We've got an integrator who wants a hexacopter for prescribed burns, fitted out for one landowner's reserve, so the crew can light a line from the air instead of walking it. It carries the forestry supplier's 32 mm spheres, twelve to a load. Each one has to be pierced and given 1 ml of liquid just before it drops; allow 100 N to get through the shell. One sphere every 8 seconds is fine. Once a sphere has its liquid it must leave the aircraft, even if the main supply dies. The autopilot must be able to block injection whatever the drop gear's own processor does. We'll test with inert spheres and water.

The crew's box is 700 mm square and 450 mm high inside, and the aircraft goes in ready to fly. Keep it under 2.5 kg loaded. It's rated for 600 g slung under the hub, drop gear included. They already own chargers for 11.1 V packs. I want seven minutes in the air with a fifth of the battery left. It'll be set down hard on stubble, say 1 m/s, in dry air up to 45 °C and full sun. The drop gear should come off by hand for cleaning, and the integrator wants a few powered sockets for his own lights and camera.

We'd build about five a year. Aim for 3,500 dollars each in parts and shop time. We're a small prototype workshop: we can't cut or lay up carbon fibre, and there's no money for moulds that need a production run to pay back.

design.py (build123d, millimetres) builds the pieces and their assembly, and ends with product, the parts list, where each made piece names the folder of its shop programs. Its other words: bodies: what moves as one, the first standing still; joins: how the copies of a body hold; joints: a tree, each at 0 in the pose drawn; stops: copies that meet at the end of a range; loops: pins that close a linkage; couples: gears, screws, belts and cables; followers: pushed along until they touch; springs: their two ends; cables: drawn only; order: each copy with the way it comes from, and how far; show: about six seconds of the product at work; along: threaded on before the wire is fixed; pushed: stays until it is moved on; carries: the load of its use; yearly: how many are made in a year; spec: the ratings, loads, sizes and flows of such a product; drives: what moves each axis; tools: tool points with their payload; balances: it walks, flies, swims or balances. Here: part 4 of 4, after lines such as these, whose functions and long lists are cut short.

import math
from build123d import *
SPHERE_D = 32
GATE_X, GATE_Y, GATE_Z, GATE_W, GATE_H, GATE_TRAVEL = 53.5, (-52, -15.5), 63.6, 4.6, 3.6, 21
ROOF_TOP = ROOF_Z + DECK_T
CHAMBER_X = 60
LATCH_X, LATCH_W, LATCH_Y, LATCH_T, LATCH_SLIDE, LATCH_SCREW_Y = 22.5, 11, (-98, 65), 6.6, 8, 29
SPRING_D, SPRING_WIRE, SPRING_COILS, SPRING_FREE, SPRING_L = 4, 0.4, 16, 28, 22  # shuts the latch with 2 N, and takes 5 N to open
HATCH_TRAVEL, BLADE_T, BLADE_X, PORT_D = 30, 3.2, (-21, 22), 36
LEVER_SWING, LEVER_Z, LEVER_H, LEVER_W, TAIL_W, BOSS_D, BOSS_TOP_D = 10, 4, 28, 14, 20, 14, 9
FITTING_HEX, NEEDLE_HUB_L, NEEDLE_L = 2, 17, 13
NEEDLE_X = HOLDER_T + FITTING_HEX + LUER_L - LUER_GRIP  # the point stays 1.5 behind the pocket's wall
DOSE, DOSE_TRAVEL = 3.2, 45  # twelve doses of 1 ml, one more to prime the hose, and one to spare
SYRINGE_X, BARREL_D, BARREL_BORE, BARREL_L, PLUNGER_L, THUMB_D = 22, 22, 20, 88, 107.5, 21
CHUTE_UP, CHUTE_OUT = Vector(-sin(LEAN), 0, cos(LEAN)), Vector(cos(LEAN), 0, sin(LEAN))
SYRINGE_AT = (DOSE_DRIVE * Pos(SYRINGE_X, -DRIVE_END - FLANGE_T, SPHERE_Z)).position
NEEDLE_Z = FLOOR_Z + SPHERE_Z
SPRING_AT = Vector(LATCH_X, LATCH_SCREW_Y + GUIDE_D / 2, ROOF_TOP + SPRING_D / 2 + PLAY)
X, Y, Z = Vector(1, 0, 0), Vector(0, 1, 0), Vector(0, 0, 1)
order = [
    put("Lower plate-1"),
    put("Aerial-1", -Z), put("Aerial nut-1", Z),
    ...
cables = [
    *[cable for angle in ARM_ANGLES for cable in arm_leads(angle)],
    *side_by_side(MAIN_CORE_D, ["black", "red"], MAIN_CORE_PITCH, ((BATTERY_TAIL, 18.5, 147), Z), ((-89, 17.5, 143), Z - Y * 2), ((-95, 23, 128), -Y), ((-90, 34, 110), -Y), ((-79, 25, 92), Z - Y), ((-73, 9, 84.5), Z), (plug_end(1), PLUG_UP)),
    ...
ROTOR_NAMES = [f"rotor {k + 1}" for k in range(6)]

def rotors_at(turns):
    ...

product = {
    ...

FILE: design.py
    "followers": [{"joint": "piston", "between": ["Syringe plunger-1", "Plunger carriage-1"], "pushed": True}],
    "springs": [{"copy": "Latch spring-1", "from": ["frame", list(SPRING_AT)], "to": ["latch", list(SPRING_AT + Y * SPRING_L)]}],
    "stops": [
        {"joint": "hatch", "at": 0, "between": ["Hatch-1", "Lower deck-1"]}, {"joint": "hatch", "at": HATCH_TRAVEL, "between": ["Hatch-1", "Lower deck-1"]},
        *[{"joint": "lever", "at": end, "between": ["Stop pin-1", "Upper deck-1"]} for end in (0, LEVER_SWING)],
        *[{"joint": "plunger", "at": end, "between": ["Plunger carriage-1", "Syringe cradle-1"]} for end in (0, DOSE_TRAVEL)],
        *[{"joint": "latch", "at": end, "between": ["Latch bar-1", "Latch guide screw-1"]} for end in (0, LATCH_SLIDE)],
        *[{"joint": "gate", "at": end, "between": ["Chute gate-1", "Gate thumb screw-1"]} for end in (0, GATE_TRAVEL)],
    ],
    # Rotors: hovering takes 3.3 N and 4.7 A each. The rated 0.09 N m (8.5 A) give 5 N, together 1.5 times the weight; bursts of 11 A give 5.9 N, 1.8 times.
    # The screws lock themselves. At its 1 A limit the 20 mm motor pulls 66 N dry and 80 N greased: 130 to 157 N at the sphere.
    # The dosing motor's current limit is set for 66 N, which is 2.1 bar in the syringe.
    # The hatch's motor is limited to 0.59 A, under its stall current. One cycle takes 6 s.
    "drives": [
        *[{"joint": name, "by": [f"Motor stator-{k + 1}", f"Motor rotor-{k + 1}"], "rated": 0.09, "peak": 0.15, "speed": 48000} for k, name in enumerate(ROTOR_NAMES)],
        {"joint": "hatch", "by": ["Hatch gearmotor-1", "Hatch motor shaft-1"], "rated": 8, "peak": 23, "speed": 35},
        {"joint": "lever", "by": ["Gearmotor-1", "Gearmotor shaft-1"], "rated": 3, "peak": 6.5, "speed": 5.5},
        {"joint": "plunger", "by": ["Dose gearmotor-1", "Dose motor shaft-1"], "rated": 30, "peak": 66, "speed": 5},
    ],
    "tools": [{"on": "Upper deck-1", "at": [0, 0, ROOF_TOP], "payload_kg": 0.6}, {"on": "Pierce lever-1", "at": [CHAMBER_X, 0, NEEDLE_Z], "payload_kg": 0.06}],
    "carries": [{"on": ["Upper deck-1"], "newtons": 18}],  # that payload in a landing at 3 g
    "balances": True,
    "cables": cables,
    "order": order,
    "show": [
        {"move": rotors_at(2), "seconds": 0.8, "steady": True},
        {"move": {**rotors_at(5), "lever": LEVER_SWING}, "seconds": 1.2, "steady": True},
        {"move": {**rotors_at(7), "plunger": DOSE}, "seconds": 0.8, "steady": True},
        {"move": {**rotors_at(10), "lever": 0}, "seconds": 1.2, "steady": True},
        {"move": {**rotors_at(13), "hatch": HATCH_TRAVEL}, "seconds": 1.2, "steady": True},
        {"move": {**rotors_at(15), "sphere": NEEDLE_Z - SPHERE_D / 2}, "seconds": 0.8, "steady": True},
    ],
    "spec": {
        "grams": 1840, "volts": 11.1, "size": [None, None, 390],
        # The lever's torque comes in as a force on the nut's trunnions; the chute's three rods bear their load together, as a frame with the glued rings.
        "loads": [{"on": "Motor mount-1", "newtons": 6, "way": list(Z)}, {"joint": "lever", "newton_metres": 6.5}, {"on": "Chute ring-3", "newtons": 10, "way": list(-CHUTE_OUT)}],
        "flows": [{"of": "water", "bar": 2.5, "in": list(SYRINGE_AT + Y * (BARREL_L - DOSE_TRAVEL / 2)), "out": [NEEDLE_X + NEEDLE_HUB_L + NEEDLE_L - 4, 0, NEEDLE_Z], "bore": 1}],  # the bench test
    },
}
